A university building laboratory teaches roof survey and needs a tracked roof inspection robot. It drives lanes over flat and pitched roofs and ties each camera picture to a satellite position, so that students need not walk near the edge. This is an open prototype: students must reach every unit inside. It works outdoors in dry weather, on roofs that may still be wet. It must stand still if power fails, and it needs a stop button that a palm can strike.

A small general machine shop builds it. It has no budget for moulds, and nobody there welds aluminium. The laboratory supplies the sensors and the computer.

| Need | Target or limit |
|---|---|
| Output | 3 a year |
| Cost without sensors and computer | €6,000 each |
| Length, width, height | 1000, 800, 600 mm at most |
| Mass, ready to run | 35 kg at most |
| Speed | 0.25 m/s at least |
| Free running | 15° slope, wet roof, friction 0.4 |
| On a safety line | 30° slope, dry roof |
| Pull of the line | 620 N |
| Ridge under one track | 300 N |
| Loose gravel | up to 12 mm |
| Clear height between the tracks | 25 mm at least |
| Supply | 24 V, 2 hours at 150 W |
| End cameras | one facing out at each end, tilting 30° down by hand |
| Stereo camera | 430 mm above the roof at least |
| Two satellite antennas | 500 mm apart at least |
| Sensor fixings, M4 | end cameras 40 mm apart, stereo camera 75, antennas 68 |

**Design reasoning**

**What the roof asks**

I size the drives at the limits: 35 kg on 30°, with rolling resistance taken as 0.1. The pull is 35 × 9.81 × (0.50 + 0.087) = 201 N. Turning on the spot on a dry flat roof (friction 0.8, 470 mm of track on the ground, tracks 626 mm apart) takes 343 × 0.8 × 0.47 / 4 = 32 N m, or 52 N a track, so the slope governs for steady driving. At friction 0.4 the robot slides at 22°. That leaves room over 15°, but not on a wet 30° roof.

**1. Tracks from stock chain**

Moulded rubber tracks would need a mould, and six tracks a year at €6,000 a robot cannot pay for one. I use 10B-1 roller chain with bent tabs and screw a polyurethane (TPU) pad, 50 × 15 × 6 mm, to every outer link: 51 a track. The screw heads lie 2 mm under the tread, which is the wear allowance.

The C45 sprockets have 38 teeth and a pitch radius of 96 mm. With 30 rpm gearmotors that gives 0.30 m/s; 19 teeth would give 0.15, which is too slow.

**2. A screwed tub**

A welded tub is out, since nobody welds aluminium. Two 8 mm side plates, two 8 mm cross members, two end bars and a deck beam, all 6061, screw together. Eight millimetres leaves 2 mm each side of an M4 thread in the plate's edge. Thin 5052 skins and a 1.5 mm floor close the tub. The lowest screws under the floor clear the roof by 30 mm.

**3. Motors at opposite corners**

Each gearmotor, with brake and encoder, is 219 mm long. It starts 169 mm from the middle plane, so it ends 50 mm past it. Two on one axle line would overlap by 100 mm. One therefore drives at the right front and one at the left rear, and the left running gear is the right one turned round.

- Needed: 201 / 2 × 0.096 = 9.7 N m each.
- Given: 0.18 × 100 × 0.68 = 12 N m rated, 24 peak.
- Standing on 30° takes 8.2 N m; the brake holds 0.3 × 100 = 30.
- The jaw coupling carries 21 N m rated and 42 peak, and keeps track load out of the gearbox.

**4. One axle unit, four times**

Driven and idling axles share shaft, housing, bearings, hub and sprocket, which keeps set-ups few. A 15 mm stainless 420 shaft runs in two 6002 bearings, 40 mm apart, behind a lip seal. I size it for a stone that drives the tensioner to its stop, with 390 N in one chain run, and 250 N more in the other at the drive's peak. With half the weight across them that is about 1,050 N, 35.5 mm outside the outer bearing. That bearing sees 1,050 × 75.5 / 40 = 1,980 N, against a static rating near 2,850. The shaft sees 1,050 × 35.5 / 331 = 113 MPa in bending, against a yield of 600.

**5. Chain tension that gives way to stones**

A sliding idler would need slotted walls and would spoil the common axle unit. A fixed screw tensioner would not yield to gravel. Instead, a sprung acetal roller presses the upper run down at mid-length.

- The spring presses with 155 N. The chain leaves the roller at 35° each side, so its tension is 155 / (2 sin 35°) = about 136 N.
- The roller can rise 12.3 mm, to 155 + 20.6 × 12.3 = 408 N, or about 390 N in the chain. This frees about 12.3 × 2 sin 33° = 13 mm of chain.
- Slots let the bracket down 17 mm as the chain wears.

**6. A backed lower run**

An HDPE guide on a 3 mm bracket backs the chain, with 15° ramps at both ends. A 300 N ridge acts 37.5 mm from the bracket's wall flange: 300 × 37.5 / (188 × 3² / 6) = 40 MPa at its screw row, low for 5052. An HDPE strip stands 17 mm outside the pads and touches first when the robot drives along a kerb.

**7. Sensors on rails**

C-rails across the ends and the middle take nuts anywhere, so students can move devices without drilling. Each end camera stands on a 12 mm post in a slit clamp, and a greased pivot gives the tilt. The stereo camera rides on a 12 mm mast, 485 mm up.

A push fore or aft at the mast's head tips the 30 kg robot at 294 × 235 / 516 = 134 N, so no more can act that way for long. It bends the mast to 135 × 272 / 170 = 216 MPa, of 600. The antennas sit on ground plates at the two ends, 563 mm apart.

**8. Power that fails safe**

A 24 V, 15 Ah pack holds 360 Wh. The stop button drops a contactor, which cuts the motors and sets both brakes while the computer stays on. An open breaker, a blown control fuse or a blocked battery also stops the motors and sets the brakes, though the computer may then go off too. The drives stay dead until a start button is pressed, on the robot or on the handset of its radio stop. The mushroom stands above the rim in the rear bay.

With the mushroom alone, a student would have to chase a runaway towards the edge. A bought radio stop therefore drops the same contactor when its handset is pressed or out of range. It opens within 0.5 s of a lost signal, in which the robot runs 0.30 × 0.5 = 0.15 m. The handset can also start the drives again, so that nobody has to fetch the robot from the edge after a lost signal; it cannot override the mushroom. The receiver hangs beside the left motor, 18 mm thick so that the drive still draws out past it, and its antenna ends 48 mm above the rim.

**Making three a year**

- Plates, skins, brackets and trays: laser-cut and, where needed, bent. Holes in thin sheet are cut flat; threads and bores in the plates follow in jigs and on the mill. Sprockets are laser-cut too, then their tooth gaps and bore are milled.
- Bars, angles, guides, pads and strips: sawn from stock, then drilled or milled.
- Housings, shafts, hubs and rollers: turned. A housing's bearing bore and a shaft's bearing seats are each cut in one chucking.
- Feet, flanges, tensioner shells and plungers: milled.
- Receiver tray: printed.
- Bought: gearmotors, couplings, chain, bearings, seals, rails, electrics and sensors. The tensioner springs and the drive board are made to order.

**Cables**

None crosses a turning axle. Motor leads pass over the cross members in P-clamps. Camera leads arch to the Ethernet switch and junction box with slack for aiming, and spare length lies in coils on top.

**Assembly and service**

1. Screw the tub together; add skins, eye bolt and floor.
2. Pass the axle units out through the walls, idlers first; add the gearmotors, then the wheels.
3. Screw pads to the open chains, wrap and close them, and fit the guides.
4. Squeeze each tensioner, pin it, screw it on and draw the pins.
5. Fit end boxes and battery, then the bare deck, then its units.
6. Fit rails, plates, posts, mast and sensors; lay the cables.

A window in each motor bell reaches the coupling screws. Holes in the floor reach the screws of the computer and converter.

**Check against the brief**

- Length: met. 791 mm as set, under 900 with both cameras turned, against 1000.
- Width: met, 710 mm over the rubbing strips, against 800.
- Height: met, 537 mm; 545 with the mast head fully raised, against 600.
- Mass: 30 kg estimated; to be weighed.
- Speed: 0.30 m/s by calculation; to be tested under load.
- 15° free: to be tested; it rests on the friction of 0.4.
- 30° on the line: torque is met for straight driving; a turn there asks about (101 + 45) × 0.096 = 14 N m of one drive, above its rating but under its peak, so the controller must be set to cut it short. Climbing needs a friction of 0.58; on less, the robot hangs in its line.
- Line, 620 N: the eye bolt is rated 140 kg, about 1,370 N, along its shank. The bar alone would see 620 × 530 / 4 / 283 = 290 MPa, above 6061's yield near 275, so the rail must share the load. Its screws, and the eye's lower rating for a sideways pull, are to be worked out before both are proof-loaded.
- Ridge, 300 N: 40 MPa in the bracket with the ridge at mid-length; a ridge at the guide's ends, and its plastic threads, are to be tested.
- Gravel: to be tested.
- Clear height: met, 30 mm under the tub, 28 on worn pads, against 25.
- Supply: 360 / 150 = 2.4 hours by calculation; long climbs shorten it.
- Stereo camera: met at 485 mm as set, against 430; its clamp can also slide lower on the mast, below the limit.
- End cameras: met, one at each end on a pivot that tilts 30° down.
- Antenna spacing: met, 563 mm against 500.
- Fixings: met, M4 at 40, 75 and 68 mm.
- Picture positions: cameras and receiver reach the computer; the software that joins their data isn't shown and must be settled with the laboratory.
- Standing still without power: the brakes hold, 8.2 N m against 30, as long as the pads grip.
- Stop button: 21 mm above the rim but only 6 above the rails, with open space round it; striking it with a palm is to be tested, and its box raised if the rails catch the hand.
- Radio stop: its range over a roof, and the way the robot runs on before it stands, are to be tested.
- Access: met for reaching the units, as there is no lid. The cable coils on top must be moved aside first, and the middle rail comes off before the computer or converter can be lifted out.
- Output: three a year suits these processes; nothing needs a mould.
- Wet roof: splash through the floor's drain and access holes is to be tested; if it reaches the electrics, the access holes need plugs.
- Cost: not costed; parts and shop hours must be added up against €6,000 before release. Stock chain, brushed gearmotors and common axle units serve it.

One trade-off I accept: the tub is open to rain, as the brief asks for dry weather. Still open: the mast's foot is narrow against a sideways push, so the load on its two screws must be worked out, then tested; the cameras and rear plate overhang the tracks and can touch a parapet first, so each end needs a bumper that reaches past them; the loaded deck's first vibration, estimated at 50 Hz against the links' 19, is still to be tested.

design.py (build123d, millimetres) builds the pieces and their assembly, and ends with product, the parts list, where each made piece names the folder of its shop programs. Its other words: bodies: what moves as one, the first standing still; joins: how the copies of a body hold; joints: a tree, each at 0 in the pose drawn; stops: copies that meet at the end of a range; couples: gears, screws, belts and cables; rolls: how it runs on the floor; springs: their two ends; cables: drawn only; order: each copy with the way it comes from, and how far; show: about six seconds of the product at work; along: threaded on before the wire is fixed; yearly: how many are made in a year; spec: the ratings, loads, sizes and flows of such a product; drives: what moves each axis. Part 1 of 4:

FILE: design.py
"""Roof inspection robot: an open aluminium tub on two padded roller-chain tracks."""

import math

from build123d import *


# ---------------------------------------------------------------- threads and fits
PITCH = {3: 0.5, 4: 0.7, 5: 0.8, 6: 1.0, 8: 1.25, 10: 1.5}
CLEAR = {3: 3.4, 4: 4.5, 5: 5.5, 6: 6.6, 8: 9.0}
SINK = 2.24                    # ISO 10642 head, in thread diameters
RUN_OUT = 3                    # pitches drilled under a blind thread
TAP_DEPTH = 9
CLINCH_HOLE = 5.4              # for an M4 self-clinching nut
TAPPING_PILOT, TAPPING_CLEAR = 2.3, 3.2     # for a 2.9 tapping screw
PILOT_PLAY = 0.04
RING_PRESS, PLASTIC_PRESS = 0.02, 0.1       # bearing seats: N7 in aluminium, fitted warm; in acetal, still tight at 60 C
SHAFT_PRESS, KEY_PRESS = 0.01, 0.02         # k5 under the bearings; P9 key seats
LEAD_IN, BUSH_LEAD_IN = 0.5, 0.3
WASHERS = {4: (9, 4.3, 0.8), 5: (10, 5.3, 1)}       # ISO 7089: outside, bore, thickness
SHEET_T, SKIN_T, BEND_R = 1.5, 1, 2

# ---------------------------------------------------------------- track: ISO 606 10B-1 chain with K1 tabs
LINK, LINKS = 15.875, 102
CHAIN_ROLLER_D, CHAIN_INNER_W, CHAIN_PIN_D, CHAIN_PIN_L = 10.16, 9.65, 5.08, 19.6
LINK_T, LINK_H, LINK_WAIST = 1.6, 14.2, 10.5
TAB_H, TAB_W, TAB_SPAN, TAB_HOLES, TAB_HOLE_D = 10.3, 14, 45, 31.8, 5.3
CHAIN_START = 14               # the first pin, from the front end of the lower run
PAD_L, PAD_W, PAD_T = 50, 15, 6
PAD_POCKET_D, PAD_RECESS = 12, 2                    # the screws' heads lie in pockets, under the tread that wears
TEETH, SPROCKET_T, TIP_D = 38, 8, 199
SEAT_R, SEAT_ANGLE, FLANK_R = 5.2, 130, 60          # the ISO 606 tooth gap, which allows 5.13 to 5.28, 118 to 137 degrees and 49 to 132
WEB_OUTER_D, WEB_STEPS = 176, [(56, 3), (90, 2)]    # relief in the inner face: from this diameter, this thick
TIP_RELIEF, TIP_ANGLE = 1.2, 30                     # leads the teeth in between the link plates
PITCH_R = LINK / 2 / math.sin(math.pi / TEETH)
TRACK_X, AXLE_Y = 313, 235
AXLE_Z = PITCH_R + TAB_H + PAD_T

# ---------------------------------------------------------------- tub
WALL_X, PLATE_T, BODY_L, END_H = 265, 8, 640, 80
BODY_H, BELLY_ANGLE = 163, 42                       # the belly's slope
AXLE_DROP = 86
RIM_Z = AXLE_Z + AXLE_DROP
FLOOR_Z = RIM_Z - BODY_H
END_Y = BODY_L / 2
BELLY_Y = END_Y - (BODY_H - END_H) / math.tan(math.radians(BELLY_ANGLE))
EDGE_X = WALL_X + PLATE_T / 2
SKIN_X = WALL_X + PLATE_T + SKIN_T
WINDOW_R = 6
SIDE_WINDOW = (38, 176, 18, 143)                    # from, to, top, bottom under the rim
MIDDLE_WINDOW = (22, 42, 143)                       # half width, top, bottom
SIDE_POCKET, SIDE_POCKET_AT, SIDE_POCKET_R = (112, 44, 6.5), (250, -32), 6.5    # under the skin
LID_PITCH, LID_TAP_DEPTH = 76.5, 6
MEMBER_Y, MEMBER_SCREW_DROPS = 184, (12, 82, 151)
MEMBER_TOP_BAR, MEMBER_BOTTOM_BAR, MEMBER_POST, MEMBER_GATE = 20, 13, 37, (52, 20)
UPPER_WINDOW_TIP, UPPER_WINDOW_DROP, LOWER_WINDOW_X = 70, 112, (36, 246)
MEMBER_LID_X = (-240, -160, -80, 80, 160, 240)
STRUT_HOLES, STOP_HOLE = [(150, -76), (205, -108)], (150, -14)      # for the boxes in the end bays
RADIO_HOLE = (-172, -92)                            # its screw's head lies under the deck's wide tab
BEAM_Y, BEAM_H, BEAM_SCREW_DROPS = -30, 30, (15, 25)                # from wall to wall under the deck
BAR_T, BAR_H, BAR_SCREW_DROPS = 10, 25, (6, 20)
BAR_Y = END_Y - BAR_T / 2
END_SCREW_X, END_SCREW_DROPS = (-225, -150, -75, 0, 75, 150, 225), (12, 62)
EYE_AT, EYE_THREAD, EYE_SHANK_L = (-20, -12), 8, 13     # DIN 580 M8 in the rear bar, under the rear plate, for a safety line and for hoisting
EYE_RING, EYE_H, EYE_COLLAR_D, EYE_COLLAR_H = (36, 20), 36, 20, 6
SKIN_SCREW = (205, -142)                            # behind the sprockets
SKIN_HOLE_D, SKIN_HEAD_D = 44, 10                   # round the axle housings and the heads of the drives' screws
PROBE_LEAD_HOLE, PROBE_LEAD_D = (-20, -32), 6       # behind the probe
GROMMET_D, GROMMET_BORE, GROMMET_LIP = 9, 3, 1.5
FLOOR_SCREW_Y, FLOOR_SCREW_X, SLOPE_SCREWS = (-160, -80, 0, 80, 160), (-180, -60, 60, 180), (15, 90)
SLOPE_GAP = 0.5
DRAIN_D, DRAINS = 8, [(x, y) for x in (-120, 120) for y in (-210, 0, 210)]
ACCESS_D = 10                                       # under the screws of the deck's units
LEDGE_X, LEDGE_L, LEDGE_R, LEDGE_T = 336, 210, 6, 3
LEDGE_Z = FLOOR_Z - SHEET_T
LEDGE_H, LEDGE_SCREW_UP, LEDGE_SCREW_Y = 28, 14, (-90, -30, 30, 90)     # its flange on the wall
GUIDE_IN, GUIDE_OUT, GUIDE_L, GUIDE_T = 26, 34, 220, 8
RIDGE_W, RIDGE_H = 8.6, 4                           # runs on the chain's rollers
CHEEK_X, CHEEK_H = (10.3, 21.5), 7                  # reach 4.5 down beside the link plates, and clear the pins and pad screws
RAMP_H, RAMP_ANGLE = 10, 15                         # leads in a chain that an obstacle has lifted
GUIDE_SCREWS = [(x, y) for x in (-17, 17) for y in (-90, -30, 30, 90)]
STRIP_W, STRIP_T, STRIP_L, STRIP_X = 18, 6, 135, 33
STRIP_SCREWS = [(29, y) for y in (-45, 45)]

# ---------------------------------------------------------------- axle unit; stations from the robot's middle plane
AXLE_D, STUB_D, COLLAR_D = 15, 12, 20
BEARING_D, BEARING_W, BEARING_SPAN = 32, 9, 40      # 6002-2RS
INNER_BEARING_X = 233
OUTER_BEARING_X = INNER_BEARING_X + BEARING_SPAN
COLLAR_X = OUTER_BEARING_X + BEARING_W
SPACER_D, SPACER_PLAY = 19, 0.1
SHAFT_CLIP_T, SHAFT_GROOVE_D, SHAFT_GROOVE_W = 1, 14.3, 1.1     # DIN 471 15
BORE_CLIP_T, BORE_GROOVE_D, BORE_GROOVE_W = 1.2, 33.7, 1.3      # DIN 472 32
SEAL_X, SEAL_W = 284, 7                             # DIN 3760 20 x 32 x 7
HOUSING_X, HOUSING_END = 230, SEAL_X + SEAL_W
HOUSING_D, HOUSING_NECK_D, HOUSING_LIP_D = 42, 38, 28
FLANGE_D, FLANGE_T, FLANGE_PCD = 76, 5, 64
SPIGOT_D, SPIGOT_L = 50, 4
STUB_X, STUB_L = 210, 20
HUB_X, HUB_D, HUB_FLANGE_D, HUB_FLANGE_T, HUB_PCD = 293, 28, 56, 8, 42
SPROCKET_X = TRACK_X - SPROCKET_T / 2
HUB_END = SPROCKET_X + SPROCKET_T
AXLE_END, AXLE_TAP_DEPTH = 313, 12
CAP_D, CAP_T, CAP_BOSS_D, CAP_BOSS_L = 80, 2, 14.8, 3
KEY_L = 16
HUB_KEY, HUB_KEY_X, HUB_KEY_SEAT, HUB_KEYWAY = 5, 303, 3, 9.8   # DIN 6885: width, middle, depth in the shaft, radius in the hub
STUB_KEY, STUB_KEY_X, STUB_KEY_SEAT, STUB_KEYWAY = 4, 220, 2.5, 7.8
COUPLING_D, COUPLING_L, COUPLING_HUB_L = 40, 50, 17         # jaw coupling, size 19, short clamping hubs
JAW_BORE, JAW_L, COUPLING_SCREW = 18, 14, (-13.5, 5, 8.5)
COUPLING_X = STUB_X + STUB_L - 1 - COUPLING_L
MOTOR_X, BELL_D, BELL_FLOOR = 169, 54, 4
BELL_FLANGE_W, BELL_FLANGE_T = 56, 10               # square, so that the drive draws back past the Ethernet switch
BELL_WINDOW, BELL_WINDOW_R, BELL_DRAIN_D = (26, 46), 6, 6   # over the coupling's screws
COVER_Z, COVER_WRAP, COVER_SCREW_Z = (2, 70), 100, (7.5, 64)     # from the motor's face, and degrees round the bell
BELL_L = WALL_X - FLANGE_T - MOTOR_X
MOTOR_D, MOTOR_PILOT_D, MOTOR_PCD, MOTOR_SHAFT_L = 52, 32, 40, 28   # the face of a 52 mm planetary gearbox
GEARBOX_L, MOTOR_L, BRAKE_D, BRAKE_L, ENCODER_D, ENCODER_L = 78, 95, 46, 28, 40, 18

# ---------------------------------------------------------------- tensioner
ANGLE_L = 70
UPPER_W, UPPER_H, UPPER_T = 25, 55, 5
LOWER_W, LOWER_H, LOWER_T = 20, 40, 5
ANGLE_SCREW_Y, ANGLE_SCREW_X, WALL_SCREW_Y, WALL_SCREW_DROP = 17, 287, 26, 33
TAKE_UP = 17                                        # slots let the tensioner down as the chain wears, which takes up 20 mm of it
SHELL_W, SHELL_H, SHELL_T, SHELL_R = 50, 54, 12, 4
SHELL_X = TRACK_X - SHELL_T
SHELL_TOP = RIM_Z - UPPER_T + UPPER_H
SHELL_SCREW_Y, SHELL_SCREW_DROP = 18, 12
SHELL_BUSH_D, SHELL_BUSH_BORE, SHELL_BUSH_PRESS = 7, 5.2, 0.05      # the bushes hold the halves together and take the screws' load
SHELL_ROOF, SHELL_NOTCH_W, SHELL_NOTCH_DEPTH = 6, 10, 3
SHELL_SLOT, SHELL_SLOT_DROP, SHELL_SLOT_DEPTH = (26, 5), 2, 1.1     # holds the spring guide's head
SPRING_GUIDE_T, SPRING_GUIDE_L, SPRING_GUIDE_PLAY = 2, 22, 0.3      # its tongue in the spring
LOCK_PIN_D, LOCK_PIN_AT = 3, (15, -36)              # two pins under the lugs hold the plunger up while the tensioner is fitted or set
RACE_TOP, RACE_BOTTOM, POCKET_R, SLIDE_PLAY = 17.5, 49, 2.5, 0.2
PLUNGER_W, PLUNGER_T, PLUNGER_L, PLUNGER_R = 24, 20, 67, 3          # it recoils 12 mm, for a stone in the sprocket or a ridge under the track
LUG_OUT, LUG_Z, LUG_H, LUG_T, LUG_R = 5.5, 49, 6, 6, 2.5            # they stop the plunger after the spring has gone slack
# 20.6 N/mm: 155 N on the roller keep 136 N in the chain; the 250 N of the drive's peak lift it 6 mm, and the top stop is met at 408 N
SPRING_D, SPRING_WIRE, SPRING_COILS, SPRING_FREE = 16.5, 3, 14, 76.8
SPRING_BORE_D, SPRING_BORE_L = 17, 57               # the fork's threads open into its floor, and the screws end under the spring's seat
FORK_W, FORK_L, FORK_T, FORK_DROP, FORK_NOSE_R, FORK_SCREW_Y, FORK_TAP_DEPTH = 46, 36, 3, 39, 12, 7, 12
ROLLER_D, ROLLER_W, ROLLER_BORE = 60, 37, 18
ROLLER_BEARING_D, ROLLER_BEARING_W, BOLT_D = 22, 7, 8       # 608-2RS
SLEEVE_D, SLEEVE_BORE = 12, 8.2
SHIM_T = (FORK_W - 2 * FORK_T - ROLLER_W) / 2

# ---------------------------------------------------------------- rails and sensor mounts
RAIL_W, RAIL_H, RAIL_T, RAIL_SLOT = 28, 15, 1.5, 14
RAIL_Y, FRONT_RAIL_L, REAR_RAIL_L, MID_RAIL_L = 312, 500, 480, 590
RAIL_SCREW_X = (-190, -110, -48, 48, 110, 190)      # one stands under each camera post
RAIL_TOP = RIM_Z + RAIL_H
SLIDE_NUT_T, NUT_SPRING = 4, (9, 7)                 # a spring under each nut holds it against the lips
PALE_T, PALE_W = 2, 97
PALE_TOP = RAIL_TOP + PALE_T
FRONT_PLATE_X, FRONT_PLATE_Y = -24, (-323, -113)
FRONT_PLATE_SCREW, NOTCH_Y, NOTCH_L, NOTCH_W = (23, -RAIL_Y), (-257, -229), 6, 3
REAR_PLATE_X, REAR_PLATE_Y = -28, (255, 402)
REAR_PLATE_SCREWS, REAR_PLATE_HOLE = [(-21, RAIL_Y), (62, RAIL_Y)], (21, 395)
GNSS_FRONT, GNSS_REAR, GNSS_HOLES, GNSS_EAR_T, GNSS_H = (19, -273), (14, 290), 68, 5, 22.5
FOOT_W, FOOT_H, FOOT_L, FOOT_T, FOOT_HOLES = 20, 29, 40, 4, 30
FOOT_WINDOW, FOOT_WINDOW_Z, FOOT_WINDOW_DEPTH, FOOT_WINDOW_R = 13, 19, 2, 2
FOOT_TAP_DEPTH, LOCK_SCREW_Z = 17, 21
ROD_D, ROD_THREAD, ROD_THREAD_L, ROD_ENGAGED = 12, 10, 22, 14
RELIEF_D, RELIEF_W = 8, 3
POST_X, POST_L = -48, 97                            # length above the thread
MAST_X, MAST_L = -3, 319
MAST_FOOT_L, MAST_FOOT_T, MAST_FOOT_SPAN = 50, 8, 36
SKIRT_T, SKIRT_H, SKIRT_SCREW_SPAN = 10, 20, 12
CLAMP_D, CLAMP_L, CLAMP_ROD, CLAMP_SCREW, CLAMP_EDGE = 22, 35, 16, 27, 2
CLAMP_NOSE_D, CLAMP_NOSE_L = 17, 15
SLIT_W, SPOT_D, SPOT_Y = 1.5, 7.5, 5
NUT_POCKET, NUT_POCKET_R, NUT_SEAT_Y = 7.3, 1, 4.5  # across flats, for an ISO 4032 M4 nut
LOZENGE_T, LOZENGE_HOLES, LOZENGE_D, LOZENGE_END_D = 5, 40, 25, 13
LOZENGE_SEAT_D, LOZENGE_SEAT = 8, 2.5               # sinks the camera's screws, so that a key passes them to the set screws
PIVOT_D, PIVOT_L = 12, 8                            # the greased flange is turned by hand in the clamp
PIVOT_GROOVE_D, PIVOT_GROOVE_W, PIVOT_GROOVE_Z = 8, 4, 4.5      # the dog points stand 2 deep in it: each screw must back out 2.5 turns to free it
SET_SCREW_D, SET_SCREW_L, SET_SCREW_ANGLE = 5, 8, 45            # two lock the pivot from below, this far to either side
DOG_D, DOG_L = 3.5, 2.5                             # ISO 4028 M5
CAMERA_Z, CAMERA_W, CAMERA_H, CAMERA_L, CAMERA_HOLES_AT = 325, 65, 72, 87, 10
CAMERA_CROWN, CAMERA_BEZEL, CAMERA_BACK, CAMERA_SOCKETS = 5, 9, 14, [(-15, 8), (15, 8)]
CAMERA_X = POST_X + CLAMP_ROD + LOZENGE_T + CAMERA_W / 2
HEAD_Z = 516
HEAD_Y = -MEMBER_Y - CLAMP_ROD - LOZENGE_T
MAST_PLATE_W, MAST_PLATE_H, MAST_PLATE_X, MAST_PLATE_TOP = 172, 45, 13, 21      # from the clamp's axis
SLOT_SPAN, SLOT_Z, SLOT_W, SLOT_L = 100, 13, 7, 11
STEREO_W, STEREO_H, STEREO_T, STEREO_HOLES = 111, 40, 31, 75
STEREO_X, STEREO_Z, STEREO_HOLES_UP, STEREO_SOCKET = 10, -31, 13, (18, -3)
SOCKET_L, PLUG_L, PLUG_NUT_L = 10, 42, 12
PROBE_L, PROBE_H, PROBE_T, PROBE_Z, TAPE_L, TAPE_H = 140, 36, 22, 176, 192, 24
TRAY_W, TRAY_L, TRAY_H, TRAY_WALL, TRAY_AT = 59, 80, 22, 2, (-241, 10)
TRAY_FLOOR, TRAY_BOSS_D, TRAY_BOSS_H = 4, 7, 4
TRAY_BOSSES = [(x, y) for x in (-22, 22) for y in (-27, 21)]
RECEIVER_SIZE, RECEIVER_Y = (53, 64, 1.6), (-37.5, 26.5)    # it drops in 10 further back and slides forward into the ports
TRAY_SCREWS = [(x, -TRAY_AT[1]) for x in (-13, 13)]
TRAY_PORT_Z, TRAY_SMA_X, TRAY_SMA_D, TRAY_USB_X, TRAY_USB = 13.5, -15, 7.5, (1, 18), (10, 5)
JACK_PROUD, JACK_L, SMA_PLUG_L, SMA_ENGAGED = 7.5, 21, 17, 5
SMA_D, SMA_PITCH, SMA_L = 6.35, 0.706, 9            # SMA bulkhead thread, 1/4-36 UNS
WHIP_Y, WHIP_OFF, WHIP_L, WHIP_KNEE, WHIP_LEAN = 92, 17, 175, 20, 7
BRACKET_W, BRACKET_L, BRACKET_H, BRACKET_DROP, BRACKET_HOLES, BRACKET_SCREW_DROP = 32, 28, 20, 2, 20, 13
STUB_ANTENNA_X, STUB_ANTENNA_L, STUB_ANTENNA_LEAN = 266, 88, 20
CLIP_RUN = [(-118, 78, 326), (-163, 67, 308), (-213, 88, 283)]      # the rear camera's lead before, at and after its clip

# ---------------------------------------------------------------- electrics
DECK_DROP, DECK_X, DECK_NOTCH, DECK_TAB_H = 80, (-228, 262), (-78, -34), 78
DECK_Z = RIM_Z - DECK_DROP
DECK_Y = MEMBER_Y - PLATE_T / 2
DECK_SCREW_X, DECK_SCREW_DROP, DECK_TAB_W, DECK_RELIEF = (-183, -61, 61, 183), 11, 30, 8
DECK_WINDOWS = [(-132, 72, 136, 136), (195, -75, 66, 56), (180, 100, 110, 110), (35, 75, 86, 150), (25, -128, 150, 56), (218, -142, 50, 36)]
BEAM_SCREW_X = (-215, -140, -66, 30, 125, 256)      # they raise the loaded deck to about 50 Hz, clear of the 19 Hz of the links
COMPUTER_AT, COMPUTER_SIZE, COMPUTER_FEET = (-132, 72), (180, 180, 62), (156, 156)
CONVERTER_AT, CONVERTER_SIZE, CONVERTER_FEET = (195, -47), (110, 130, 55), (90, 110)
BOARD_AT, BOARD_SIZE, BOARD_HOLES, BOARD_LIFT = (35, 100), (120, 100, 1.6), (110, 90), 30
BOARD_SOCKETS = {"J1": (0, -42), "J2": (38, -42), "J3": (-38, -42), "J7": (-36, 42), "J5": (-20, 42), "J6": (-2, 42), "J4": (14, 42),
                 "J8": (29, 42), "J9": (44, 42), "J10": (40, 31), "USB": (60, 14)}
DIN_AT, DIN_L, DIN_HOLES, DIN_W, DIN_H = (20, -64), 150, 130, 35, 7.5       # EN 60715 TH35, open from above between front plate and middle rail
BREAKER_X, CONTACTOR_X, PLUS_X, MINUS_X, FUSE_X = -27, 0, 30, 50, 66
MODULE_W, MODULE_SIZE = 18, (80, 55)                # DIN 43880 size 1
AUXILIARY_X = BREAKER_X - 0.75 * MODULE_W           # half a module, on the breaker's side
COIL_X, MAIN_X, HOLDING_X, BRAKES_X = (CONTACTOR_X + (i - 1.5) * MODULE_W / 2 for i in range(4))    # the contactor's terminals
POLE_W, BLOCK_SIZE = 8, (56, 36)
TILT_SIZE, TILT_EAR_T, TILT_SPAN, TILT_DROP = (36, 24, 16), 6, 48, 13    # on the rear cross member
BATTERY_AT, BATTERY_SIZE, BATTERY_R = (-165, -105), (160, 108, 88), 4
LIP_W, LIP_H, LIP_WINDOW = 96, 22, (70, 110)        # the tray's lips stop the battery at both ends
STRAP_W, STRAP_FOOT, STRAP_HOLE, STRAP_X, STRAP_PLAY = 20, 16, 11, (-45, 45), 0.5
FOAM_L, FOAM_T, FOAM_GAP = 100, 6, 4                # squeezed by a third
SWITCH_X, SWITCH_SIZE, SWITCH_TOP, SWITCH_PORTS = 180, (110, 18, 95), -32, (140, 156, 172, 188, 204, 220)
SWITCH_LAMP, CONVERTER_LAMP = (228, -39), (48, -60)
POD_X, POD_SIZE, POD_TOP = 178, (74, 38, 76), -42
STOP_SIZE, STOP_TOP, STOP_OFF, START_OFF = (60, 80, 78), -8, 55, 17     # the mushroom stands above rim and rails, in the middle of the rear bay
RADIO_X, RADIO_SIZE, RADIO_TOP = 180, (80, 18, 76), -42     # the left drive draws back past it
RADIO_ANTENNA_X, RADIO_ANTENNA_D, RADIO_ANTENNA_L = 150, 8, 90
GLAND_X, GLAND_H, GLAND_OFF = -185, 27, 23
MOTOR_LEAD_D, P_CLAMP_WALL, P_CLAMP_REACH = 6, 1, 9
ROUTER_AT, ROUTER_SIZE, ROUTER_FEET = (209, 100), (83, 74, 25), 50
SHELF_OUTLINE = [(172, 68), (WALL_X + PLATE_T, 68), (WALL_X + PLATE_T, MEMBER_Y + 4), (230, MEMBER_Y + 4), (172, 130)]
SHELF_SCREWS = [(EDGE_X, LID_PITCH), (EDGE_X, 2 * LID_PITCH), (MEMBER_LID_X[-1], MEMBER_Y)]

# ---------------------------------------------------------------- helpers
UP = (Align.CENTER, Align.CENTER, Align.MIN)
DOWN = (Align.CENTER, Align.CENTER, Align.MAX)
PX, NX, PY, NY, PZ, NZ = (1, 0, 0), (-1, 0, 0), (0, 1, 0), (0, -1, 0), (0, 0, 1), (0, 0, -1)
BOTH = (-1, 1)


def at(point, z_dir=PZ, x_dir=None):
    return Location(Plane(point, x_dir=x_dir, z_dir=z_dir))


def ring_of(pcd, count=4, start=45):
    turns = [math.radians(start + 360 * i / count) for i in range(count)]
    return [(pcd / 2 * math.cos(a), pcd / 2 * math.sin(a)) for a in turns]


def corners(size, centre=(0, 0)):
    return [(centre[0] + i * size[0] / 2, centre[1] + j * size[1] / 2) for i in BOTH for j in BOTH]


def pair(span, centre=(0, 0)):
    return [(centre[0] + i * span / 2, centre[1]) for i in BOTH]


def lifted(points, z):
    return [(x, y, z) for x, y in points]


def holes(points, along, d, depth):
    with Locations(*[at(p, along) for p in points]):
        Cylinder(d / 2, depth, align=UP, mode=Mode.SUBTRACT)


def tapped(points, along, size, depth=TAP_DEPTH):
    """Blind threads, with the tap drill's run-out under them."""
    holes(points, along, size, depth)
    holes(points, along, size - PITCH[size], depth + RUN_OUT * PITCH[size])


def countersunk(points, z, size, across=None):
    with Locations(*lifted(points, z)):
        CounterSinkHole(CLEAR[size] / 2, (across or SINK * size) / 2, counter_sink_angle=90)


def turned(profile):
    """A half section, as (diameter, z), ready to revolve about Z."""
    with BuildSketch(Plane.XZ) as half:
        with BuildLine():
            Polyline([(d / 2, z) for d, z in profile], close=True)
        make_face()
    return half.sketch


def outline(points, radius=0):
    with BuildSketch() as shape:
        with BuildLine():
            Polyline(points, close=True)
        make_face()
        if radius:
            fillet(shape.vertices(), radius)
    return shape.sketch


def folded(path, t=SHEET_T, r=BEND_R):
    """The YZ section of a bent sheet: path is one face of it, and the metal lies to the path's left."""
    points = [Vector(p) for p in path]
    ways = [(b - a).normalized() for a, b in zip(points, points[1:])]
    lefts = [Vector(-w.Y, w.X) for w in ways]
    mitres = [lefts[0], *[(a + b) / (1 + a.dot(b)) for a, b in zip(lefts, lefts[1:])], lefts[-1]]
    others = [p + m * t for p, m in zip(points, mitres)]
    with BuildSketch(Plane.YZ) as section:
        with BuildLine():
            Polyline(points + others[::-1], close=True)
        make_face()
        for p, q, a, b in zip(points[1:], others[1:], ways, ways[1:]):
            inner, outer = (q, p) if a.cross(b).Z > 0 else (p, q)
            fillet(section.vertices().sort_by_distance(inner)[0], r)
            fillet(section.vertices().sort_by_distance(outer)[0], r + t)
    return section.sketch


def lay_chain(roller_y):
    """Pin centres about the middle of the axle line: lower run, rear sprocket, under the roller, front sprocket."""
    back_r = math.hypot(ROLLER_D / 2 + PAD_T + TAB_H, LINK / 2)
    reach = math.hypot(AXLE_Y, roller_y)
    dip = math.asin((PITCH_R + back_r) / reach) - math.atan2(roller_y, AXLE_Y)
    slope = math.sqrt(reach ** 2 - (PITCH_R + back_r) ** 2)
    wrap = PITCH_R * (math.pi + dip)
    runs = [(2 * AXLE_Y, 0), (wrap, 1 / PITCH_R), (slope, 0), (2 * dip * back_r, -1 / back_r), (slope, 0), (wrap, 1 / PITCH_R), (math.inf, 0)]

    def point(s):
        x, y, heading = -AXLE_Y, -PITCH_R, 0
        for length, curve in runs:
            step = min(s, length)
            chord = 2 * math.sin(step * curve / 2) / curve if curve else step
            x, y = x + chord * math.cos(heading + step * curve / 2), y + chord * math.sin(heading + step * curve / 2)
            s, heading = s - step, heading + step * curve
        return x, y

    s, pins = CHAIN_START, [point(CHAIN_START)]
    for _ in range(LINKS):
        for _ in range(4):
            s += LINK - math.dist(point(s), pins[-1])
        pins.append(point(s))
    return pins


def roller_height():
    """The roller rises until the chain's last pin meets its first."""
    height = 0
    for _ in range(12):
        pins = lay_chain(height)
        height -= (pins[-1][0] - pins[0][0]) * 0.85
    return height


ROLLER_Z = AXLE_Z + roller_height()
PINS = lay_chain(ROLLER_Z - AXLE_Z)
LINK_PLACES = [at(((a[0] + b[0]) / 2, (a[1] + b[1]) / 2, 0), (b[1] - a[1], a[0] - b[0], 0), PZ) for a, b in zip(PINS, PINS[1:])]
PAD_PLACES = [place * Pos(0, 0, TAB_H) for place in LINK_PLACES[::2]]
FORK_Z = ROLLER_Z + FORK_DROP
SPRING_Z = FORK_Z + PLUNGER_L - SPRING_BORE_L
SPRING_L = SHELL_TOP - SHELL_ROOF - SPRING_Z
TENSIONER_UP = SHELL_TOP - SHELL_ROOF - (FORK_Z + PLUNGER_L)


def tooth_phase(y):
    """The angle at which the sprocket at y has a roller in its first gap."""
    pin = max(PINS, key=lambda p: p[0] * y)
    return math.degrees(math.atan2(pin[1], pin[0] - y))


# ================================================================ tub
SLOPE = Vector(BELLY_Y - END_Y, END_H - BODY_H).normalized()       # down the belly's slope, in the side plate's plane
AXLE_HOLES = pair(2 * AXLE_Y, (0, -AXLE_DROP))
BELL_HOLES, IDLER_HOLES = [[(x + u, y + v) for u, v in ring_of(FLANGE_PCD)] for x, y in AXLE_HOLES]
MEMBER_HOLES = [(s * MEMBER_Y, -d) for s in BOTH for d in MEMBER_SCREW_DROPS]
BAR_HOLES = [(s * BAR_Y, -d) for s in BOTH for d in BAR_SCREW_DROPS]
BEAM_HOLES = [[(s * BEAM_Y, -DECK_DROP - SHEET_T - d) for d in BEAM_SCREW_DROPS] for s in (1, -1)]      # as the right wall, as the left
WALL_HOLES = pair(2 * WALL_SCREW_Y, (0, -WALL_SCREW_DROP))
LEDGE_HOLES = [(y, LEDGE_Z + LEDGE_SCREW_UP - RIM_Z) for y in LEDGE_SCREW_Y]
SKIN_HOLES = pair(2 * SKIN_SCREW[0], (0, SKIN_SCREW[1]))
SIDE_POCKETS = pair(2 * SIDE_POCKET_AT[0], (0, SIDE_POCKET_AT[1]))
WHIP_HOLES = pair(BRACKET_HOLES, (-WHIP_Y, -BRACKET_SCREW_DROP))
SLOPE_POINTS = [(END_Y + SLOPE.X * s, -END_H + SLOPE.Y * s) for s in SLOPE_SCREWS]
SIDE_EDGE_THREADS = [       # places, direction, size, depth
    ([(i * LID_PITCH, 0, PLATE_T / 2) for i in range(-4, 5) if i], NY, 3, LID_TAP_DEPTH),
    ([(0, 0, PLATE_T / 2)], NY, 4, TAP_DEPTH),
    ([(y, -BODY_H, PLATE_T / 2) for y in FLOOR_SCREW_Y], PY, 4, TAP_DEPTH),
    *[([(s * END_Y, -d, PLATE_T / 2) for d in END_SCREW_DROPS], (-s, 0, 0), 4, TAP_DEPTH) for s in BOTH],
    *[([(s * x, y, PLATE_T / 2) for x, y in SLOPE_POINTS], (s * SLOPE.Y, -SLOPE.X, 0), 4, TAP_DEPTH) for s in BOTH],
]


def side_outline():
    with BuildSketch() as side:
        add(outline([(-END_Y, 0), (-END_Y, -END_H), (-BELLY_Y, -BODY_H), (BELLY_Y, -BODY_H), (END_Y, -END_H), (END_Y, 0)]))
        fillet(side.vertices().group_by(Axis.Y)[0], BEND_R)
    return side.sketch


def side_blank():
    with BuildSketch() as blank:
        add(side_outline())
        start, end, top, bottom = SIDE_WINDOW
        with Locations(*pair(start + end, (0, -(top + bottom) / 2))):
            RectangleRounded(end - start, bottom - top, WINDOW_R, mode=Mode.SUBTRACT)
        half, top, bottom = MIDDLE_WINDOW
        with Locations((0, -(top + bottom) / 2)):
            RectangleRounded(2 * half, bottom - top, WINDOW_R, mode=Mode.SUBTRACT)
    return blank.sketch


def make_side_plate():
    """X along the robot, Y up from the rim, Z outward."""
    with BuildPart() as plate:
        extrude(side_blank(), PLATE_T, dir=PZ)
        with BuildSketch(Plane.XY.offset(PLATE_T)):
            with Locations(*SIDE_POCKETS):
                RectangleRounded(*SIDE_POCKET[:2], SIDE_POCKET_R)
        extrude(amount=-SIDE_POCKET[2], mode=Mode.SUBTRACT)
        holes(lifted(AXLE_HOLES, 0), PZ, HOUSING_D, PLATE_T)
        chamfer([e for e in plate.edges().filter_by(GeomType.CIRCLE).group_by(Axis.Z)[0] if abs(e.radius - HOUSING_D / 2) < 0.1], LEAD_IN)
        holes(lifted(IDLER_HOLES + WALL_HOLES + LEDGE_HOLES, 0), PZ, 5, PLATE_T)
        holes(lifted(BELL_HOLES, 0), PZ, CLEAR[5], PLATE_T)
        holes(lifted(SKIN_HOLES + WHIP_HOLES, 0), PZ, 4, PLATE_T)
        holes(lifted(BAR_HOLES, 0), PZ, CLEAR[4], PLATE_T)
        countersunk(MEMBER_HOLES + BEAM_HOLES[0] + BEAM_HOLES[1], PLATE_T, 4)
        for threads in SIDE_EDGE_THREADS:
            tapped(*threads)
    return plate.part


def make_side_skin():
    with BuildPart() as skin:
        extrude(side_outline(), SKIN_T, dir=PZ)
        holes(lifted(AXLE_HOLES, 0), PZ, SKIN_HOLE_D, SKIN_T)
        holes(lifted(BAR_HOLES + SKIN_HOLES, 0), PZ, CLEAR[4], SKIN_T)
        holes(lifted(WALL_HOLES + LEDGE_HOLES, 0), PZ, CLEAR[5], SKIN_T)
        holes(lifted(BELL_HOLES, 0), PZ, SKIN_HEAD_D, SKIN_T)
    return skin.part


DECK_HOLES = [(x, -DECK_SCREW_DROP) for x in DECK_SCREW_X]
SADDLE_HOLES = pair(SKIRT_SCREW_SPAN, (MAST_X, -SKIRT_H / 2))
POD_HOLES = [(s * x, y) for s in BOTH for x, y in STRUT_HOLES]
STOP_HOLES = [(-x, y) for x, y in (STRUT_HOLES[0], STOP_HOLE)]         # seen from the rear bay
RADIO_HOLES = [(-x, y) for x, y in (RADIO_HOLE, POD_HOLES[1])]
TILT_HOLES = pair(TILT_SPAN, (0, -TILT_DROP))
MEMBER_THREADS = [
    ([(x, 0, PLATE_T / 2) for x in MEMBER_LID_X], NY, 3, LID_TAP_DEPTH),
    (lifted(pair(FOOT_HOLES, (MAST_X, 0)), PLATE_T / 2), NY, 4, 11),
    ([(x, -BODY_H, PLATE_T / 2) for x in FLOOR_SCREW_X], PY, 4, TAP_DEPTH),
    *[([(s * WALL_X, -d, PLATE_T / 2) for d in MEMBER_SCREW_DROPS], (-s, 0, 0), 4, 10) for s in BOTH],
]


def member_blank():
    bottom = MEMBER_BOTTOM_BAR - BODY_H
    with BuildSketch() as blank:
        Rectangle(2 * WALL_X, BODY_H, align=(Align.CENTER, Align.MAX))
        upper = outline([(UPPER_WINDOW_TIP, -MEMBER_TOP_BAR), (WALL_X - MEMBER_POST, -UPPER_WINDOW_DROP), (WALL_X - MEMBER_POST, -MEMBER_TOP_BAR)], WINDOW_R)
        lower = outline([(LOWER_WINDOW_X[0], -MEMBER_TOP_BAR), (LOWER_WINDOW_X[0], bottom), (LOWER_WINDOW_X[1], bottom)], WINDOW_R)
        for window in (upper, lower):
            add(window, mode=Mode.SUBTRACT)
            mirror(window, Plane.YZ, mode=Mode.SUBTRACT)
        width, top = MEMBER_GATE
        with Locations((0, (bottom - top) / 2)):
            RectangleRounded(width, -bottom - top, WINDOW_R, mode=Mode.SUBTRACT)
    return blank.sketch


def make_cross_member():
    with BuildPart() as member:
        extrude(member_blank(), PLATE_T, dir=PZ)
        holes(lifted(DECK_HOLES + SADDLE_HOLES, 0), PZ, 5, PLATE_T)
        holes(lifted(TILT_HOLES, 0), PZ, 4, PLATE_T)
        holes(lifted(POD_HOLES + [STOP_HOLE, RADIO_HOLE], 0), PZ, CLEAR[4], PLATE_T)
        for threads in MEMBER_THREADS:
            tapped(*threads)
    return member.part


BAR_SKIN_HOLES = [(x, -END_SCREW_DROPS[0]) for x in END_SCREW_X]
BAR_THREADS = [
    ([(x, 0, BAR_T / 2) for x in RAIL_SCREW_X], NY, 4, TAP_DEPTH),
    *[([(s * WALL_X, -d, BAR_T / 2) for d in BAR_SCREW_DROPS], (-s, 0, 0), 4, 13) for s in BOTH],
]


def make_end_bar():
    with BuildPart() as bar:
        Box(2 * WALL_X, BAR_H, BAR_T, align=(Align.CENTER, Align.MAX, Align.MIN))
        holes(lifted(BAR_SKIN_HOLES, 0), PZ, 4, BAR_T)
        holes([(*EYE_AT, 0)], PZ, EYE_THREAD, BAR_T)
        for threads in BAR_THREADS:
            tapped(*threads)
    return bar.part


BEAM_THREADS = [
    ([(x, 0, 0) for x in BEAM_SCREW_X], NZ, 4, 8),
    *[([(s * WALL_X, 0, -d) for d in BEAM_SCREW_DROPS], (-s, 0, 0), 4, 10) for s in BOTH],
]


def make_deck_beam():
    """Halves the deck's span, and carries its corner beside the battery. Z = 0 lies under the deck."""
    with BuildPart() as beam:
        Box(2 * WALL_X, PLATE_T, BEAM_H, align=DOWN)
        for threads in BEAM_THREADS:
            tapped(*threads)
    return beam.part


END_HOLES = BAR_SKIN_HOLES + [(s * EDGE_X, -d) for s in BOTH for d in END_SCREW_DROPS]


def make_end_skin():
    with BuildPart() as skin:
        with BuildSketch():
            Rectangle(2 * SKIN_X, END_H, align=(Align.CENTER, Align.MAX))
            with Locations(*END_HOLES):
                Circle(CLEAR[4] / 2, mode=Mode.SUBTRACT)
            with Locations(PROBE_LEAD_HOLE):
                Circle(PROBE_LEAD_D / 2, mode=Mode.SUBTRACT)
            with Locations(EYE_AT):
                Circle(CLEAR[EYE_THREAD] / 2, mode=Mode.SUBTRACT)
        extrude(amount=SKIN_T)
    return skin.part


LIP = (END_Y + SLOPE.X * SLOPE_GAP, BODY_H - END_H + SLOPE.Y * SLOPE_GAP)
FLOOR_PATH = [LIP, (BELLY_Y, 0), (-BELLY_Y, 0), (-LIP[0], LIP[1])]
FLOOR_HOLES = [(s * EDGE_X, y) for s in BOTH for y in FLOOR_SCREW_Y] + [(x, s * MEMBER_Y) for s in BOTH for x in FLOOR_SCREW_X]
SLOPE_HOLES = {s: [(x, s * y, BODY_H + z) for x in (-EDGE_X, EDGE_X) for y, z in SLOPE_POINTS] for s in BOTH}
SLOPE_OUT = {s: (0, -s * SLOPE.Y, SLOPE.X) for s in BOTH}
STRAP_REACH = BATTERY_SIZE[1] / 2 + STRAP_HOLE
STRAP_HOLES = [(BATTERY_AT[0] + x, BATTERY_AT[1] + s * STRAP_REACH) for x in STRAP_X for s in BOTH]


def make_floor():
    """One sheet, turned up at both ends. Z = 0 is its upper face."""
    with BuildPart() as floor:
        extrude(folded(FLOOR_PATH), SKIN_X, both=True)
        holes(lifted(FLOOR_HOLES, 0), NZ, CLEAR[4], SHEET_T)
        holes(lifted(UNIT_HOLES, 0), NZ, ACCESS_D, SHEET_T)
        holes(lifted(STRAP_HOLES, 0), NZ, CLINCH_HOLE, SHEET_T)
        holes(lifted(DRAINS, 0), NZ, DRAIN_D, SHEET_T)
        for s in BOTH:
            holes(SLOPE_HOLES[s], SLOPE_OUT[s], CLEAR[4], SHEET_T)
    return floor.part


LEDGE_PATH = [(0, LEDGE_H), (0, 0), (LEDGE_X - SKIN_X, 0)]


def make_guide_bracket():
    """Carries half the robot when the track crosses a ridge. Y = 0 lies on the wall, Z = 0 on the chain guide."""
    with BuildPart() as bracket:
        extrude(folded(LEDGE_PATH, LEDGE_T, LEDGE_T), LEDGE_L / 2, both=True)
        fillet(bracket.edges().filter_by(Axis.Z).group_by(Axis.Y)[-1], LEDGE_R)
        holes([(y, TRACK_X + x - SKIN_X, 0) for x, y in GUIDE_SCREWS], PZ, CLEAR[4], LEDGE_T)
        holes([(y, 0, LEDGE_SCREW_UP) for y in LEDGE_SCREW_Y], PY, CLEAR[5], LEDGE_T)
    return bracket.part


GUIDE_H = GUIDE_T + CHEEK_H
RAMP_TIP = GUIDE_T + RIDGE_H - RAMP_H
RAMP_L = (GUIDE_H - RAMP_TIP) / math.tan(math.radians(RAMP_ANGLE))


def make_chain_guide():
    """Ridge up, as it is milled; X = 0 is the chain's middle, and Z = 0 lies against the bracket."""
    half, (inner, outer) = GUIDE_L / 2, CHEEK_X
    with BuildPart() as guide:
        with BuildSketch(Plane.XZ):
            for left, right, high in ((-GUIDE_IN, GUIDE_OUT, GUIDE_T), (-RIDGE_W / 2, RIDGE_W / 2, GUIDE_T + RIDGE_H), (-GUIDE_IN, -inner, GUIDE_H), (inner, outer, GUIDE_H)):
                with Locations((left, 0)):
                    Rectangle(right - left, high, align=(Align.MIN, Align.MIN))
        extrude(amount=half, both=True)
        with BuildSketch(Plane.YZ.offset(outer)):
            Polygon((half, RAMP_TIP), (half, GUIDE_H), (half - RAMP_L, GUIDE_H), align=None)
            mirror(about=Plane.YZ)
        extrude(amount=outer + GUIDE_IN, dir=NX, mode=Mode.SUBTRACT)
        holes(lifted(GUIDE_SCREWS + STRIP_SCREWS, 0), PZ, 4, GUIDE_H)
    return guide.part


STRIP_HOLES = [(x - STRIP_X, y) for x, y in STRIP_SCREWS]


def make_rubbing_strip():
    with BuildPart() as strip:
        Box(STRIP_W, STRIP_L, STRIP_T, align=UP)
        holes(lifted(STRIP_HOLES, 0), PZ, CLEAR[4], STRIP_T)
    return strip.part


# ================================================================ axles and drives: each about Z, which points outward
HOUSING_L = HOUSING_END - HOUSING_X
HOUSING_FACE = WALL_X - HOUSING_X
BORE_GROOVE_Z = COLLAR_X - HOUSING_X


def make_axle_housing():
    back, c = HOUSING_FACE - FLANGE_T, LEAD_IN
    pilot, spigot, lip, seat = HOUSING_D - PILOT_PLAY, SPIGOT_D - PILOT_PLAY, INNER_BEARING_X - HOUSING_X, BEARING_D - RING_PRESS
    with BuildPart() as housing:
        revolve(turned([
            (HOUSING_LIP_D, 0), (HOUSING_NECK_D - 2 * c, 0), (HOUSING_NECK_D, c), (HOUSING_NECK_D, back - SPIGOT_L),
            (spigot - 2 * c, back - SPIGOT_L), (spigot, back - SPIGOT_L + c), (spigot, back), (FLANGE_D, back), (FLANGE_D, HOUSING_FACE),
            (pilot, HOUSING_FACE), (pilot, HOUSING_L - c), (pilot - 2 * c, HOUSING_L),
            (seat + 2 * c, HOUSING_L), (seat, HOUSING_L - c), (seat, lip), (HOUSING_LIP_D, lip)]), Axis.Z)
        holes([(0, 0, BORE_GROOVE_Z)], PZ, BORE_GROOVE_D, BORE_GROOVE_W)
        holes(lifted(ring_of(FLANGE_PCD), back), PZ, CLEAR[5], FLANGE_T)
    return housing.part


AXLE_L = AXLE_END - STUB_X
SLIP = 0.02                    # off the shaft, for hub and coupling
KEY_SEATS = [(HUB_KEY_X - STUB_X, AXLE_D / 2, HUB_KEY - KEY_PRESS, HUB_KEY_SEAT), (STUB_KEY_X - STUB_X, STUB_D / 2, STUB_KEY - KEY_PRESS, STUB_KEY_SEAT)]
SHAFT_GROOVE_Z = INNER_BEARING_X - STUB_X - SHAFT_GROOVE_W


def make_axle():
    c, stub, seat, nose = LEAD_IN, STUB_D - SLIP, AXLE_D + SHAFT_PRESS, AXLE_D - SLIP
    collar, hub = COLLAR_X - STUB_X, HUB_X - STUB_X
    with BuildPart() as axle:
        revolve(turned([
            (0, 0), (stub - 2 * c, 0), (stub, c), (stub, STUB_L), (seat - 2 * c, STUB_L), (seat, STUB_L + c),
            (seat, SHAFT_GROOVE_Z), (SHAFT_GROOVE_D, SHAFT_GROOVE_Z), (SHAFT_GROOVE_D, SHAFT_GROOVE_Z + SHAFT_GROOVE_W), (seat, SHAFT_GROOVE_Z + SHAFT_GROOVE_W),
            (seat, collar), (COLLAR_D, collar), (COLLAR_D, hub - c), (COLLAR_D - 2 * c, hub),
            (nose, hub), (nose, AXLE_L - c), (nose - 2 * c, AXLE_L), (0, AXLE_L)]), Axis.Z)
        for z, radius, width, depth in KEY_SEATS:
            with BuildSketch(Plane.YZ.offset(radius)):
                with Locations((0, z)):
                    SlotOverall(KEY_L, width, rotation=90)
            extrude(amount=-depth, mode=Mode.SUBTRACT)
        tapped([(0, 0, AXLE_L)], NZ, 5, AXLE_TAP_DEPTH)
    return axle.part


def tube(outer, bore, length):
    with BuildPart() as part:
        Cylinder(outer / 2, length, align=UP)
        Hole(bore / 2)
    return part.part


def make_bearing_spacer():
    return tube(SPACER_D, AXLE_D + SPACER_PLAY, BEARING_SPAN - BEARING_W)


HUB_L, HUB_FACE = HUB_END - HUB_X, SPROCKET_X - HUB_X


def keyway(width, radius, length):
    Box(radius, width, length, align=(Align.MIN, Align.CENTER, Align.MIN), mode=Mode.SUBTRACT)

def make_hub():
    c, pilot, back = LEAD_IN, HUB_D - PILOT_PLAY, HUB_FACE - HUB_FLANGE_T
    with BuildPart() as hub:
        revolve(turned([
            (AXLE_D + 2 * c, 0), (HUB_D, 0), (HUB_D, back), (HUB_FLANGE_D, back), (HUB_FLANGE_D, HUB_FACE),
            (pilot, HUB_FACE), (pilot, HUB_L - c), (pilot - 2 * c, HUB_L), (AXLE_D, HUB_L), (AXLE_D, c)]), Axis.Z)
        keyway(HUB_KEY, HUB_KEYWAY, HUB_L)
        holes(lifted(ring_of(HUB_PCD), back), PZ, 5, HUB_FLANGE_T)
    return hub.part


def tooth_gap(stock=0):
    """One gap about the X axis, from tip to tip: the roller's seat, and a rounded flank that runs on from each end of it."""
    roller, way = Vector(PITCH_R, 0), Vector(-1, 0).rotate(Axis.Z, -SEAT_ANGLE / 2)
    seat, flank = SEAT_R - stock, FLANK_R + stock
    foot, centre = roller + way * seat, roller + way * (seat + flank)
    swing = math.acos((centre.length ** 2 + (TIP_D / 2) ** 2 - flank ** 2) / (centre.length * TIP_D))
    tip = centre.normalized().rotate(Axis.Z, -math.degrees(swing)) * TIP_D / 2
    with BuildLine() as gap:
        RadiusArc((tip.X, -tip.Y), (foot.X, -foot.Y), -flank)
        ThreePointArc((foot.X, -foot.Y), (PITCH_R - seat, 0), foot)
        RadiusArc(foot, tip, -flank)
    return gap.wire()


def sprocket_blank(stock=0):
    """With stock left in the gaps, if they are still to be milled."""
    step, gap = 360 / TEETH, tooth_gap(stock)
    before, after = (Vector(v) for v in gap.vertices().sort_by(Axis.Y)[::3])
    land = RadiusArc(after, before.rotate(Axis.Z, step), -TIP_D / 2)
    return Face(Wire([edge.rotate(Axis.Z, step * i) for i in range(TEETH) for edge in (*gap.edges(), land.edge())]))


def make_sprocket():
    over = 2 * TIP_RELIEF / math.tan(math.radians(TIP_ANGLE))
    with BuildPart() as sprocket:
        extrude(sprocket_blank(), SPROCKET_T, dir=PZ)
        revolve(turned([(0, 0), (TIP_D - over, 0), (TIP_D + over, 2 * TIP_RELIEF), (TIP_D + over, SPROCKET_T - 2 * TIP_RELIEF),
                        (TIP_D - over, SPROCKET_T), (0, SPROCKET_T)]), Axis.Z, mode=Mode.INTERSECT)
        for inner_d, web_t in WEB_STEPS:
            with BuildSketch():
                Circle(WEB_OUTER_D / 2)
                Circle(inner_d / 2, mode=Mode.SUBTRACT)
            extrude(amount=SPROCKET_T - web_t, mode=Mode.SUBTRACT)
        Hole(HUB_D / 2)
        chamfer(sprocket.edges().filter_by(GeomType.CIRCLE).group_by(Axis.Z)[0].sort_by_distance((0, 0, 0))[0], LEAD_IN)
        countersunk(ring_of(HUB_PCD), SPROCKET_T, 5)
    return sprocket.part


def make_hub_cap():
    with BuildPart() as cap:
        Cylinder(CAP_D / 2, CAP_T, align=UP)
        Cylinder(CAP_BOSS_D / 2, CAP_BOSS_L, align=DOWN)
        chamfer(cap.edges().group_by(Axis.Z)[0], LEAD_IN)
        countersunk([(0, 0)], CAP_T, 5)
    return cap.part


BELL_WINDOW_Z = COUPLING_X + COUPLING_L / 2 - MOTOR_X
COVER_SCREWS = [(0, BELL_D / 2 + SKIN_T, z) for z in COVER_SCREW_Z]


def bell_blank():
    c, back = LEAD_IN, BELL_L - BELL_FLANGE_T
    with BuildPart() as blank:
        revolve(turned([
            (MOTOR_PILOT_D + 2 * c, 0), (BELL_D, 0), (BELL_D, back), (FLANGE_D, back), (FLANGE_D, BELL_L),
            (SPIGOT_D + 2 * c, BELL_L), (SPIGOT_D, BELL_L - c), (SPIGOT_D, BELL_FLOOR), (MOTOR_PILOT_D, BELL_FLOOR), (MOTOR_PILOT_D, c)]), Axis.Z)
    return blank.part


def make_motor_bell():
    """The window looks up, along Y, and the drain down."""
    with BuildPart() as bell:
        add(bell_blank())
        Box(BELL_FLANGE_W, BELL_FLANGE_W, BELL_L, align=UP, mode=Mode.INTERSECT)
        with BuildSketch(Plane.XZ):
            with Locations((0, BELL_WINDOW_Z)):
                RectangleRounded(*BELL_WINDOW, BELL_WINDOW_R)
        extrude(amount=BELL_D / 2, dir=PY, mode=Mode.SUBTRACT)
        holes([(0, 0, BELL_WINDOW_Z)], NY, BELL_DRAIN_D, BELL_D / 2)
        holes(lifted(ring_of(FLANGE_PCD), BELL_L), NZ, 5, BELL_FLANGE_T)
        holes(lifted(ring_of(MOTOR_PCD), 0), PZ, CLEAR[5], BELL_FLOOR)
        holes(COVER_SCREWS, NY, TAPPING_PILOT, BELL_D / 2)
    return bell.part


COVER_START = Plane.XZ.rotated((0, 0, 90 - COVER_WRAP / 2))


def make_bell_cover():
    """Shuts the bell's window, and keeps fingers, leads and grit from the coupling. It has the bell's origin."""
    with BuildPart() as cover:
        with BuildSketch(COVER_START):
            with Locations((BELL_D / 2, COVER_Z[0])):
                Rectangle(SKIN_T, COVER_Z[1] - COVER_Z[0], align=(Align.MIN, Align.MIN))
        revolve(axis=Axis.Z, revolution_arc=COVER_WRAP)
        holes(COVER_SCREWS, NY, TAPPING_CLEAR, 2 * SKIN_T)
    return cover.part


PAD_POCKET_DEPTH = PAD_RECESS - (PAD_POCKET_D - SINK * 5) / 2


def make_pad():
    with BuildPart() as pad:
        Box(PAD_L, PAD_W, PAD_T, align=UP)
        holes(lifted(pair(TAB_HOLES), PAD_T), NZ, PAD_POCKET_D, PAD_POCKET_DEPTH)
        countersunk(pair(TAB_HOLES), PAD_T - PAD_POCKET_DEPTH, 5, PAD_POCKET_D)
    return pad.part


# ================================================================ tensioner
UPPER_TAPS = [(-(SHELL_X - ANGLE_SCREW_X), s * ANGLE_SCREW_Y, 0) for s in BOTH]
SHELL_TAPS = [(0, s * SHELL_SCREW_Y, UPPER_H - SHELL_SCREW_DROP) for s in BOTH]
LOWER_TOP_HOLES = [(ANGLE_SCREW_X - SKIN_X, s * ANGLE_SCREW_Y, 0) for s in BOTH]
LOWER_WALL_HOLES = [(0, s * WALL_SCREW_Y, UPPER_T - WALL_SCREW_DROP) for s in BOTH]


def make_upper_angle():
    """The origin is the heel; the legs point inward and up."""
    with BuildPart() as angle:
        with BuildSketch(Plane.XZ):
            Rectangle(UPPER_W, UPPER_T, align=(Align.MAX, Align.MIN))
            Rectangle(UPPER_T, UPPER_H, align=(Align.MAX, Align.MIN))
        extrude(amount=ANGLE_L / 2, both=True)
        holes(UPPER_TAPS, PZ, 5, UPPER_T)
        holes(SHELL_TAPS, NX, 5, UPPER_T)
    return angle.part


def take_up_slots():
    with BuildSketch(Plane.YZ) as slots:
        with Locations(*[(y, z + TAKE_UP / 2) for _, y, z in LOWER_WALL_HOLES]):
            SlotCenterToCenter(TAKE_UP, CLEAR[5], rotation=90)
    return slots.sketch


def make_lower_angle():
    """The origin is the heel; the legs point outward and down."""
    with BuildPart() as angle:
        with BuildSketch(Plane.XZ):
            Rectangle(LOWER_W, LOWER_T, align=(Align.MIN, Align.MAX))
            Rectangle(LOWER_T, LOWER_H, align=(Align.MIN, Align.MAX))
        extrude(amount=ANGLE_L / 2, both=True)
        holes(LOWER_TOP_HOLES, NZ, CLEAR[5], LOWER_T)
        extrude(take_up_slots(), LOWER_T, dir=PX, mode=Mode.SUBTRACT)
    return angle.part


SHELL_HOLES = pair(2 * SHELL_SCREW_Y, (0, -SHELL_SCREW_DROP))
LOCK_PIN_HOLES = pair(2 * LOCK_PIN_AT[0], (0, LOCK_PIN_AT[1]))
WAY_W, WAY_DEPTH, RACE_DEPTH = PLUNGER_W + 2 * SLIDE_PLAY, PLUNGER_T / 2 + SLIDE_PLAY, LUG_T / 2 + SLIDE_PLAY


def shell_outline():
    with BuildSketch() as shape:
        with Locations((0, -SHELL_H / 2)):
            RectangleRounded(SHELL_W, SHELL_H, SHELL_R)
    return shape.sketch


def shell_way():
    """The plunger's way, open at the bottom; it guides over its whole length."""
    with BuildSketch() as way:
        with Locations((0, -SHELL_ROOF)):
            RectangleRounded(WAY_W, SHELL_H + 2 * POCKET_R, POCKET_R, align=(Align.CENTER, Align.MAX))
    return way.sketch


def shell_races():
    """The way with a shallow race on each side, for the lugs."""
    with BuildSketch() as races:
        add(shell_way())
        with Locations((0, -RACE_TOP)):
            RectangleRounded(WAY_W + 2 * LUG_OUT, RACE_BOTTOM - RACE_TOP, POCKET_R, align=(Align.CENTER, Align.MAX))
        fillet([v for v in races.vertices() if abs(abs(v.X) - WAY_W / 2) < SLIDE_PLAY and -RACE_BOTTOM - 1 < v.Y < 1 - RACE_TOP], LUG_R)
    return races.sketch


def make_tensioner_shell():
    """Half a housing: Y up from its top, the joint face at Z = SHELL_T."""
    with BuildPart() as shell:
        extrude(shell_outline(), SHELL_T)
        extrude(Pos(0, 0, SHELL_T) * shell_way(), WAY_DEPTH, dir=NZ, mode=Mode.SUBTRACT)
        extrude(Pos(0, 0, SHELL_T) * shell_races(), RACE_DEPTH, dir=NZ, mode=Mode.SUBTRACT)
        with BuildSketch(Plane.XY.offset(SHELL_T)):
            with Locations((0, -SHELL_SLOT_DROP)):
                SlotOverall(*SHELL_SLOT)
        extrude(amount=-SHELL_SLOT_DEPTH, mode=Mode.SUBTRACT)
        with Locations((0, 0, SHELL_T)):
            Box(SHELL_NOTCH_W, 2 * SHELL_ROOF, SHELL_NOTCH_DEPTH, align=(Align.CENTER, Align.MAX, Align.MAX), mode=Mode.SUBTRACT)
        holes(lifted(SHELL_HOLES, 0), PZ, SHELL_BUSH_D, SHELL_T)
        chamfer([e for e in shell.edges().filter_by(GeomType.CIRCLE).group_by(Axis.Z)[-1] if abs(e.radius - SHELL_BUSH_D / 2) < 0.1], BUSH_LEAD_IN)
        holes(lifted(LOCK_PIN_HOLES, 0), PZ, LOCK_PIN_D, SHELL_T)
    return shell.part


def make_shell_bush():
    with BuildPart() as bush:
        Cylinder((SHELL_BUSH_D + SHELL_BUSH_PRESS) / 2, 2 * SHELL_T, align=UP)
        chamfer(bush.edges().filter_by(GeomType.CIRCLE), BUSH_LEAD_IN)
        Hole(SHELL_BUSH_BORE / 2)
    return bush.part


def make_spring_guide():
    """Its head is caught in the roof between the halves, and its tongue centres the top of the spring. Y = 0 is flush with the roof."""
    tongue = SHELL_NOTCH_W - 2 * SPRING_GUIDE_PLAY
    with BuildPart() as guide:
        with BuildSketch():
            with Locations((0, -SHELL_SLOT_DROP)):
                SlotOverall(*[size - 2 * SPRING_GUIDE_PLAY for size in SHELL_SLOT])
            SlotOverall(2 * SPRING_GUIDE_L, tongue, rotation=90)
            Rectangle(SHELL_W, SHELL_H, align=(Align.CENTER, Align.MAX), mode=Mode.INTERSECT)
        extrude(amount=SPRING_GUIDE_T, dir=PZ)
    return guide.part


FORK_TAPS = lifted(pair(2 * FORK_SCREW_Y), PLUNGER_T / 2)


def plunger_stem():
    with BuildSketch() as shape:
        Rectangle(PLUNGER_W, PLUNGER_L, align=(Align.CENTER, Align.MIN))
        fillet(shape.vertices().group_by(Axis.Y)[-1], PLUNGER_R)
    return shape.sketch


def plunger_outline():
    with BuildSketch() as shape:
        add(plunger_stem())
        with Locations((0, LUG_Z)):
            Rectangle(PLUNGER_W + 2 * LUG_OUT, LUG_H, align=(Align.CENTER, Align.MIN))
        fillet(shape.vertices().filter_by_position(Axis.Y, LUG_Z - 1, LUG_Z + LUG_H + 1), LUG_R)
    return shape.sketch


def make_plunger():
    """Y up from the face that carries the fork; its top is the upper stop, against the roof."""
    with BuildPart() as plunger:
        extrude(plunger_stem(), PLUNGER_T, dir=PZ)
        extrude(Pos(0, 0, (PLUNGER_T - LUG_T) / 2) * plunger_outline(), LUG_T, dir=PZ)
        holes([(0, PLUNGER_L, PLUNGER_T / 2)], NY, SPRING_BORE_D, SPRING_BORE_L)
        tapped(FORK_TAPS, PY, 4, FORK_TAP_DEPTH)
    return plunger.part


def make_tension_spring():
    return tube(SPRING_D, SPRING_D - 2 * SPRING_WIRE, SPRING_L)


FORK_H = FORK_DROP + FORK_NOSE_R
